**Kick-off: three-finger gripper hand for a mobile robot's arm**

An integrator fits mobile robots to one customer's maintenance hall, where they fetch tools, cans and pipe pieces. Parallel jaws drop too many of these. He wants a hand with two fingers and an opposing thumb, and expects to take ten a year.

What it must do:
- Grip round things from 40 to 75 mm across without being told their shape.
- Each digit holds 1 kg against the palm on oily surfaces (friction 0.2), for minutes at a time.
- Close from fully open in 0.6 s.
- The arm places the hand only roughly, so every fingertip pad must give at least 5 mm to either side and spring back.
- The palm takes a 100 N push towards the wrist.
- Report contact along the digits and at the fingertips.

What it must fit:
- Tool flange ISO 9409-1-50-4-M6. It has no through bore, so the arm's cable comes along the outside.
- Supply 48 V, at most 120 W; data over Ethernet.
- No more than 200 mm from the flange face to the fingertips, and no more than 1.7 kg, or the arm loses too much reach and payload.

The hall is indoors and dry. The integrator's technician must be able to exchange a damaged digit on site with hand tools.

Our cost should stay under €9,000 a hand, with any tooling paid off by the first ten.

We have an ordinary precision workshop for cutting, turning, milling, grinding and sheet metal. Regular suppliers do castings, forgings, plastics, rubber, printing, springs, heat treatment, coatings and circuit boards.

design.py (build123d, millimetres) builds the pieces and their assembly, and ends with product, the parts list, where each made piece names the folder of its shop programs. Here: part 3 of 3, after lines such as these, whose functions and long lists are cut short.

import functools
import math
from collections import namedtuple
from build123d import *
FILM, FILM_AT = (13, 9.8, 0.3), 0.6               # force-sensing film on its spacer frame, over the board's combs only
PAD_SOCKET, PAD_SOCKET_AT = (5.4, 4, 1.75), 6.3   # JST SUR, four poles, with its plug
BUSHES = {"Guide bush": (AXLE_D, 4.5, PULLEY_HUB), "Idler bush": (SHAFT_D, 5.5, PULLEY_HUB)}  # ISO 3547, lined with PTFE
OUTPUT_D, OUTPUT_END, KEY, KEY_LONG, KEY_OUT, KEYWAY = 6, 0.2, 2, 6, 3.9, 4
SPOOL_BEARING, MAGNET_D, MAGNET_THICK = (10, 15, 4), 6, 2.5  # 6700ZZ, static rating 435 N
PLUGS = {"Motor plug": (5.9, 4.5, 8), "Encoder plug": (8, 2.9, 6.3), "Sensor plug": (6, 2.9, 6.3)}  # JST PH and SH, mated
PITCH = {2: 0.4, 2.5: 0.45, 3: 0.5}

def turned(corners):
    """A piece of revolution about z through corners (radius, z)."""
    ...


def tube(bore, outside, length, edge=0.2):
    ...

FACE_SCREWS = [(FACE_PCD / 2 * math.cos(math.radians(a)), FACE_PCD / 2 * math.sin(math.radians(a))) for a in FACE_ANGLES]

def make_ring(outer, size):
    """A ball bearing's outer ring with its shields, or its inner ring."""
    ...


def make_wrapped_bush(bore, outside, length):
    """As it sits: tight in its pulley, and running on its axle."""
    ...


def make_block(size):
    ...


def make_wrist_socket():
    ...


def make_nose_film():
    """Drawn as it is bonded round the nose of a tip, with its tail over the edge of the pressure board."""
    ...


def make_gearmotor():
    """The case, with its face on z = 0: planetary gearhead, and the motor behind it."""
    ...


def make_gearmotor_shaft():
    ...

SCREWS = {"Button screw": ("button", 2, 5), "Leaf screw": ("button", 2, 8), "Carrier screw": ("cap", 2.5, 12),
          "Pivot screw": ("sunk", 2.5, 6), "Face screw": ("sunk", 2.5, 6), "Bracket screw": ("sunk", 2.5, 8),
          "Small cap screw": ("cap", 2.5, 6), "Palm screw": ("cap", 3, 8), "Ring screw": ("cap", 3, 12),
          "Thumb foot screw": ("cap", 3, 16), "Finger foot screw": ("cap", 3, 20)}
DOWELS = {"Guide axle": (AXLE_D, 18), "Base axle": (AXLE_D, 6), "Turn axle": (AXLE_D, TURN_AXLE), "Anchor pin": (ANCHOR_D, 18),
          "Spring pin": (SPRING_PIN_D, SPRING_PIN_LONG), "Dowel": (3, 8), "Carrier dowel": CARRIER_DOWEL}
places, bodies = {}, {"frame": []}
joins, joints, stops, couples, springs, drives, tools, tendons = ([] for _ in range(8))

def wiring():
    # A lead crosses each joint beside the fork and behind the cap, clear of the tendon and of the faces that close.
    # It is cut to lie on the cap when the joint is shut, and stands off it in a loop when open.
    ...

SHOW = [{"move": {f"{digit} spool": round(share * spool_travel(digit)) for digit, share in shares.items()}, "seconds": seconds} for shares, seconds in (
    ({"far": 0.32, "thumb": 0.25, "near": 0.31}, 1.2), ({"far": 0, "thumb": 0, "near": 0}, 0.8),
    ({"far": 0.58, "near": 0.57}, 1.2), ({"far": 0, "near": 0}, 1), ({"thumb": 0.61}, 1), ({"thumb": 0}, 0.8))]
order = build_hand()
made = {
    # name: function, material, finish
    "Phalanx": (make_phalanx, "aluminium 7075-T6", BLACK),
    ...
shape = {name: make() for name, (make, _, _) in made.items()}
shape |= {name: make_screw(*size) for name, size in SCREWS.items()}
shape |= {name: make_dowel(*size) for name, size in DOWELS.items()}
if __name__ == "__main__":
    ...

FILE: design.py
    shape |= {name: make_wrapped_bush(*size) for name, size in BUSHES.items()}
    shape |= {f"Spool bearing {ring}": make_ring(ring == "outer", SPOOL_BEARING) for ring in ("outer", "inner")}
    shape |= {name: make_block(size) for name, size in (*PLUGS.items(), ("Pad socket", PAD_SOCKET), ("Force film", FILM), ("Key", (KEY, KEY, KEY_LONG)))}
    shape |= {"Wrist socket": make_wrist_socket(), "Nose film": make_nose_film()}
    shape |= {"Gearmotor": make_gearmotor(), "Gearmotor shaft": make_gearmotor_shaft(), "Magnet": turned(tube(0, MAGNET_D, MAGNET_THICK, 0.15))}

    def copies(piece):
        return [place * shape[piece] for place in places[piece]]

    assembly = Compound(children=[
        *copies("Hand base"),  # Hand base
        *copies("Arm adapter"),  # Arm adapter
        *copies("Wrist ring"),  # Wrist ring
        *copies("Wrist ring back"),  # Wrist ring back
        *copies("Near shell"),  # Near shell
        *copies("Far shell"),  # Far shell
        *copies("Palm"),  # Palm
        *copies("Main board"),  # Main board
        *copies("Motor mount"),  # Motor mount
        *copies("Gearmotor"),  # Gearmotor
        *copies("Gearmotor shaft"),  # Gearmotor shaft
        *copies("Key"),  # Key
        *copies("Spool"),  # Spool
        *copies("Magnet"),  # Magnet
        *copies("Bearing carrier"),  # Bearing carrier
        *copies("Spool bearing outer"),  # Spool bearing outer
        *copies("Spool bearing inner"),  # Spool bearing inner
        *copies("Encoder board"),  # Encoder board
        *copies("Roll bracket"),  # Roll bracket
        *copies("Roll bush"),  # Roll bush
        *copies("Roll shaft"),  # Roll shaft
        *copies("Leaf"),  # Leaf
        *copies("Finger base"),  # Finger base
        *copies("Phalanx"),  # Phalanx
        *copies("Tip"),  # Tip
        *copies("Phalanx cover"),  # Phalanx cover
        *copies("Tip cover"),  # Tip cover
        *copies("Pad"),  # Pad
        *copies("Tip pad"),  # Tip pad
        *copies("Pressure board"),  # Pressure board
        *copies("Force film"),  # Force film
        *copies("Nose film"),  # Nose film
        *copies("Pad socket"),  # Pad socket
        *copies("Pivot shaft"),  # Pivot shaft
        *copies("Pivot cap"),  # Pivot cap
        *copies("Base idler"),  # Base idler
        *copies("Joint pulley"),  # Joint pulley
        *copies("Tip idler"),  # Tip idler
        *copies("Guide pulley"),  # Guide pulley
        *copies("Buffer"),  # Buffer
        *copies("Base band"),  # Base band
        *copies("Middle band"),  # Middle band
        *copies("Tip band"),  # Tip band
        *copies("Band clamp"),  # Band clamp
        *copies("Joint bush"),  # Joint bush
        *copies("Idler bush"),  # Idler bush
        *copies("Guide bush"),  # Guide bush
        *copies("Guide axle"),  # Guide axle
        *copies("Base axle"),  # Base axle
        *copies("Turn axle"),  # Turn axle
        *copies("Anchor pin"),  # Anchor pin
        *copies("Spring pin"),  # Spring pin
        *copies("Dowel"),  # Dowel
        *copies("Carrier dowel"),  # Carrier dowel
        *copies("Button screw"),  # Button screw
        *copies("Leaf screw"),  # Leaf screw
        *copies("Carrier screw"),  # Carrier screw
        *copies("Pivot screw"),  # Pivot screw
        *copies("Face screw"),  # Face screw
        *copies("Bracket screw"),  # Bracket screw
        *copies("Small cap screw"),  # Small cap screw
        *copies("Palm screw"),  # Palm screw
        *copies("Ring screw"),  # Ring screw
        *copies("Thumb foot screw"),  # Thumb foot screw
        *copies("Finger foot screw"),  # Finger foot screw
        *copies("Wrist socket"),  # Wrist socket
        *copies("Motor plug"),  # Motor plug
        *copies("Encoder plug"),  # Encoder plug
        *copies("Sensor plug"),  # Sensor plug
    ])

    def bought_screw(kind, d, length):
        if kind == "button":
            return {"bought": f"button head socket screw M{d}x{length} A2", "material": "stainless steel 304", "finish": "stainless steel",
                    "threads": [{"male": True, "d": d, "pitch": PITCH[d], "from": [0, 0, 0], "to": [0, 0, -length]}]}
        return {"bought": {"sunk": "ISO10642", "cap": "ISO4762"}[kind] + f" M{d}x{length}", "finish": "stainless steel"}

    gearmotor = {"bought": "DC motor 22 mm coreless 48 V 0.7 A with planetary gearhead 138:1, 3.3 Nm", "material": "stainless steel 304", "finish": "blackened steel"}
    plastic = {"material": "PA6", "finish": "white plastic"}
    product = {
        "name": "Three-finger tendon hand",
        "yearly": 10,
        "pieces": {
            **{name: {"folder": name.lower().replace(" ", "_"), "material": material, "finish": finish} for name, (_, material, finish) in made.items()},
            **{name: bought_screw(*size) for name, size in SCREWS.items()},
            **{name: {"bought": f"hardened dowel pin ISO 8734 {d}x{length}", "material": "bearing steel 100Cr6", "finish": "steel"}
               for name, (d, length) in DOWELS.items()},
            **{name: {"bought": "wrapped bush ISO 3547 {}x{}x{}, PTFE-lined".format(*size), "material": "steel DC01", "finish": "steel"} for name, size in BUSHES.items()},
            **{f"Spool bearing {ring}": {"bought": "ball bearing 6700ZZ {}x{}x{}".format(*SPOOL_BEARING), "material": "bearing steel 100Cr6", "finish": "steel"}
               for ring in ("outer", "inner")},
            "Gearmotor": {**gearmotor, "grams": 168, "threads": [{"male": False, "d": 2.5, "pitch": PITCH[2.5], "from": [x, y, 0], "to": [x, y, -4.5]} for x, y in FACE_SCREWS]},
            "Gearmotor shaft": {**gearmotor, "grams": 5},
            "Key": {"bought": "parallel key DIN 6885 B 2x2x6", "material": "steel C45", "finish": "steel"},
            "Magnet": {"bought": "MAGNET 6x2.5"},     # magnetised across its diameter
            "Force film": {"bought": "force-sensing film, shunt mode, self-adhesive with spacer", "material": "PET", "finish": "black plastic"},
            "Nose film": {"bought": "force-sensing resistor 14 x 14, self-adhesive, with a short tail", "material": "PET", "finish": "black plastic"},
            "Pad socket": {"bought": "connector JST SUR 4 poles with plug", **plastic},
            "Motor plug": {"bought": "connector JST PH 2 poles 2 A with plug", **plastic},
            "Encoder plug": {"bought": "connector JST SH 6 poles with plug", **plastic},
            "Sensor plug": {"bought": "connector JST SH 4 poles with plug", **plastic},
            "Wrist socket": {"bought": "connector socket Molex Micro-Fit 3.0 right-angle 8 poles 5 A", "material": "PA6", "finish": "black plastic"},
        },
        "bodies": bodies,
        "joins": joins,
        "joints": sorted(joints, key=lambda joint: joint["on"] != "frame"),
        "stops": stops,
        "couples": couples,
        "springs": springs,
        "drives": drives,
        "tools": tools,
        # Rails: 48 V, 2.5 A at most, from the arm through the wrist socket and a 4 A fuse; the arm's emergency stop cuts it.
        # 12 V, 0.2 A, from a 100 V step-down converter on the main board, for the gate drivers and the next rail.
        # 3.3 V, 0.3 A, from a second one, for the controller, Ethernet, encoders and pads.
        # Each gearmotor: its own H-bridge, by a red twin lead to its motor plug. One leg pulses and the other stays low, so at stall the ripple in
        # the winding's 0.75 mH is 0.18 A. The controller holds the mean to 0.8 A (3.8 Nm, 475 N in the tendon); the shunt's amplifier cuts a pulse at 0.96 A.
        # Each spool's encoder: SPI, by a grey six-core lead to its encoder plug.
        # Each digit's pressure boards: one I2C bus, by black four-core leads from board to board and on to its sensor plug.
        # A digit closes on 0.25 A at most, so that at full speed a hard part and the rotor's momentum raise the pull to 320-455 N.
        # More current is given only once the encoder reads under 30 deg/s, and it is raised over half a second.
        # From each bridge's duty and current the controller works out what the motors draw, and caps it at 90 W for all three.
        # A held grasp leaves up to 4 W in each motor. The controller gives 0.8 A for 2 s, then 0.7 A; it works out each winding's
        # temperature from that current and the main board's thermistor, and folds the current back to stay under 110 C.
        "cables": [*tendons, *wiring()],
        "order": order,
        "show": SHOW,
        "stands": False,
        "mounted": ["Arm adapter-1"],
        "part_of": "robot arm",
        "spec": {"grams": 1365, "volts": 48, "watts": 120, "mates": [["Arm adapter-1", "PCD 50"]],
                 "loads": [{"on": "Palm-1", "newtons": 100, "way": [0, 0, -1]}]},
    }
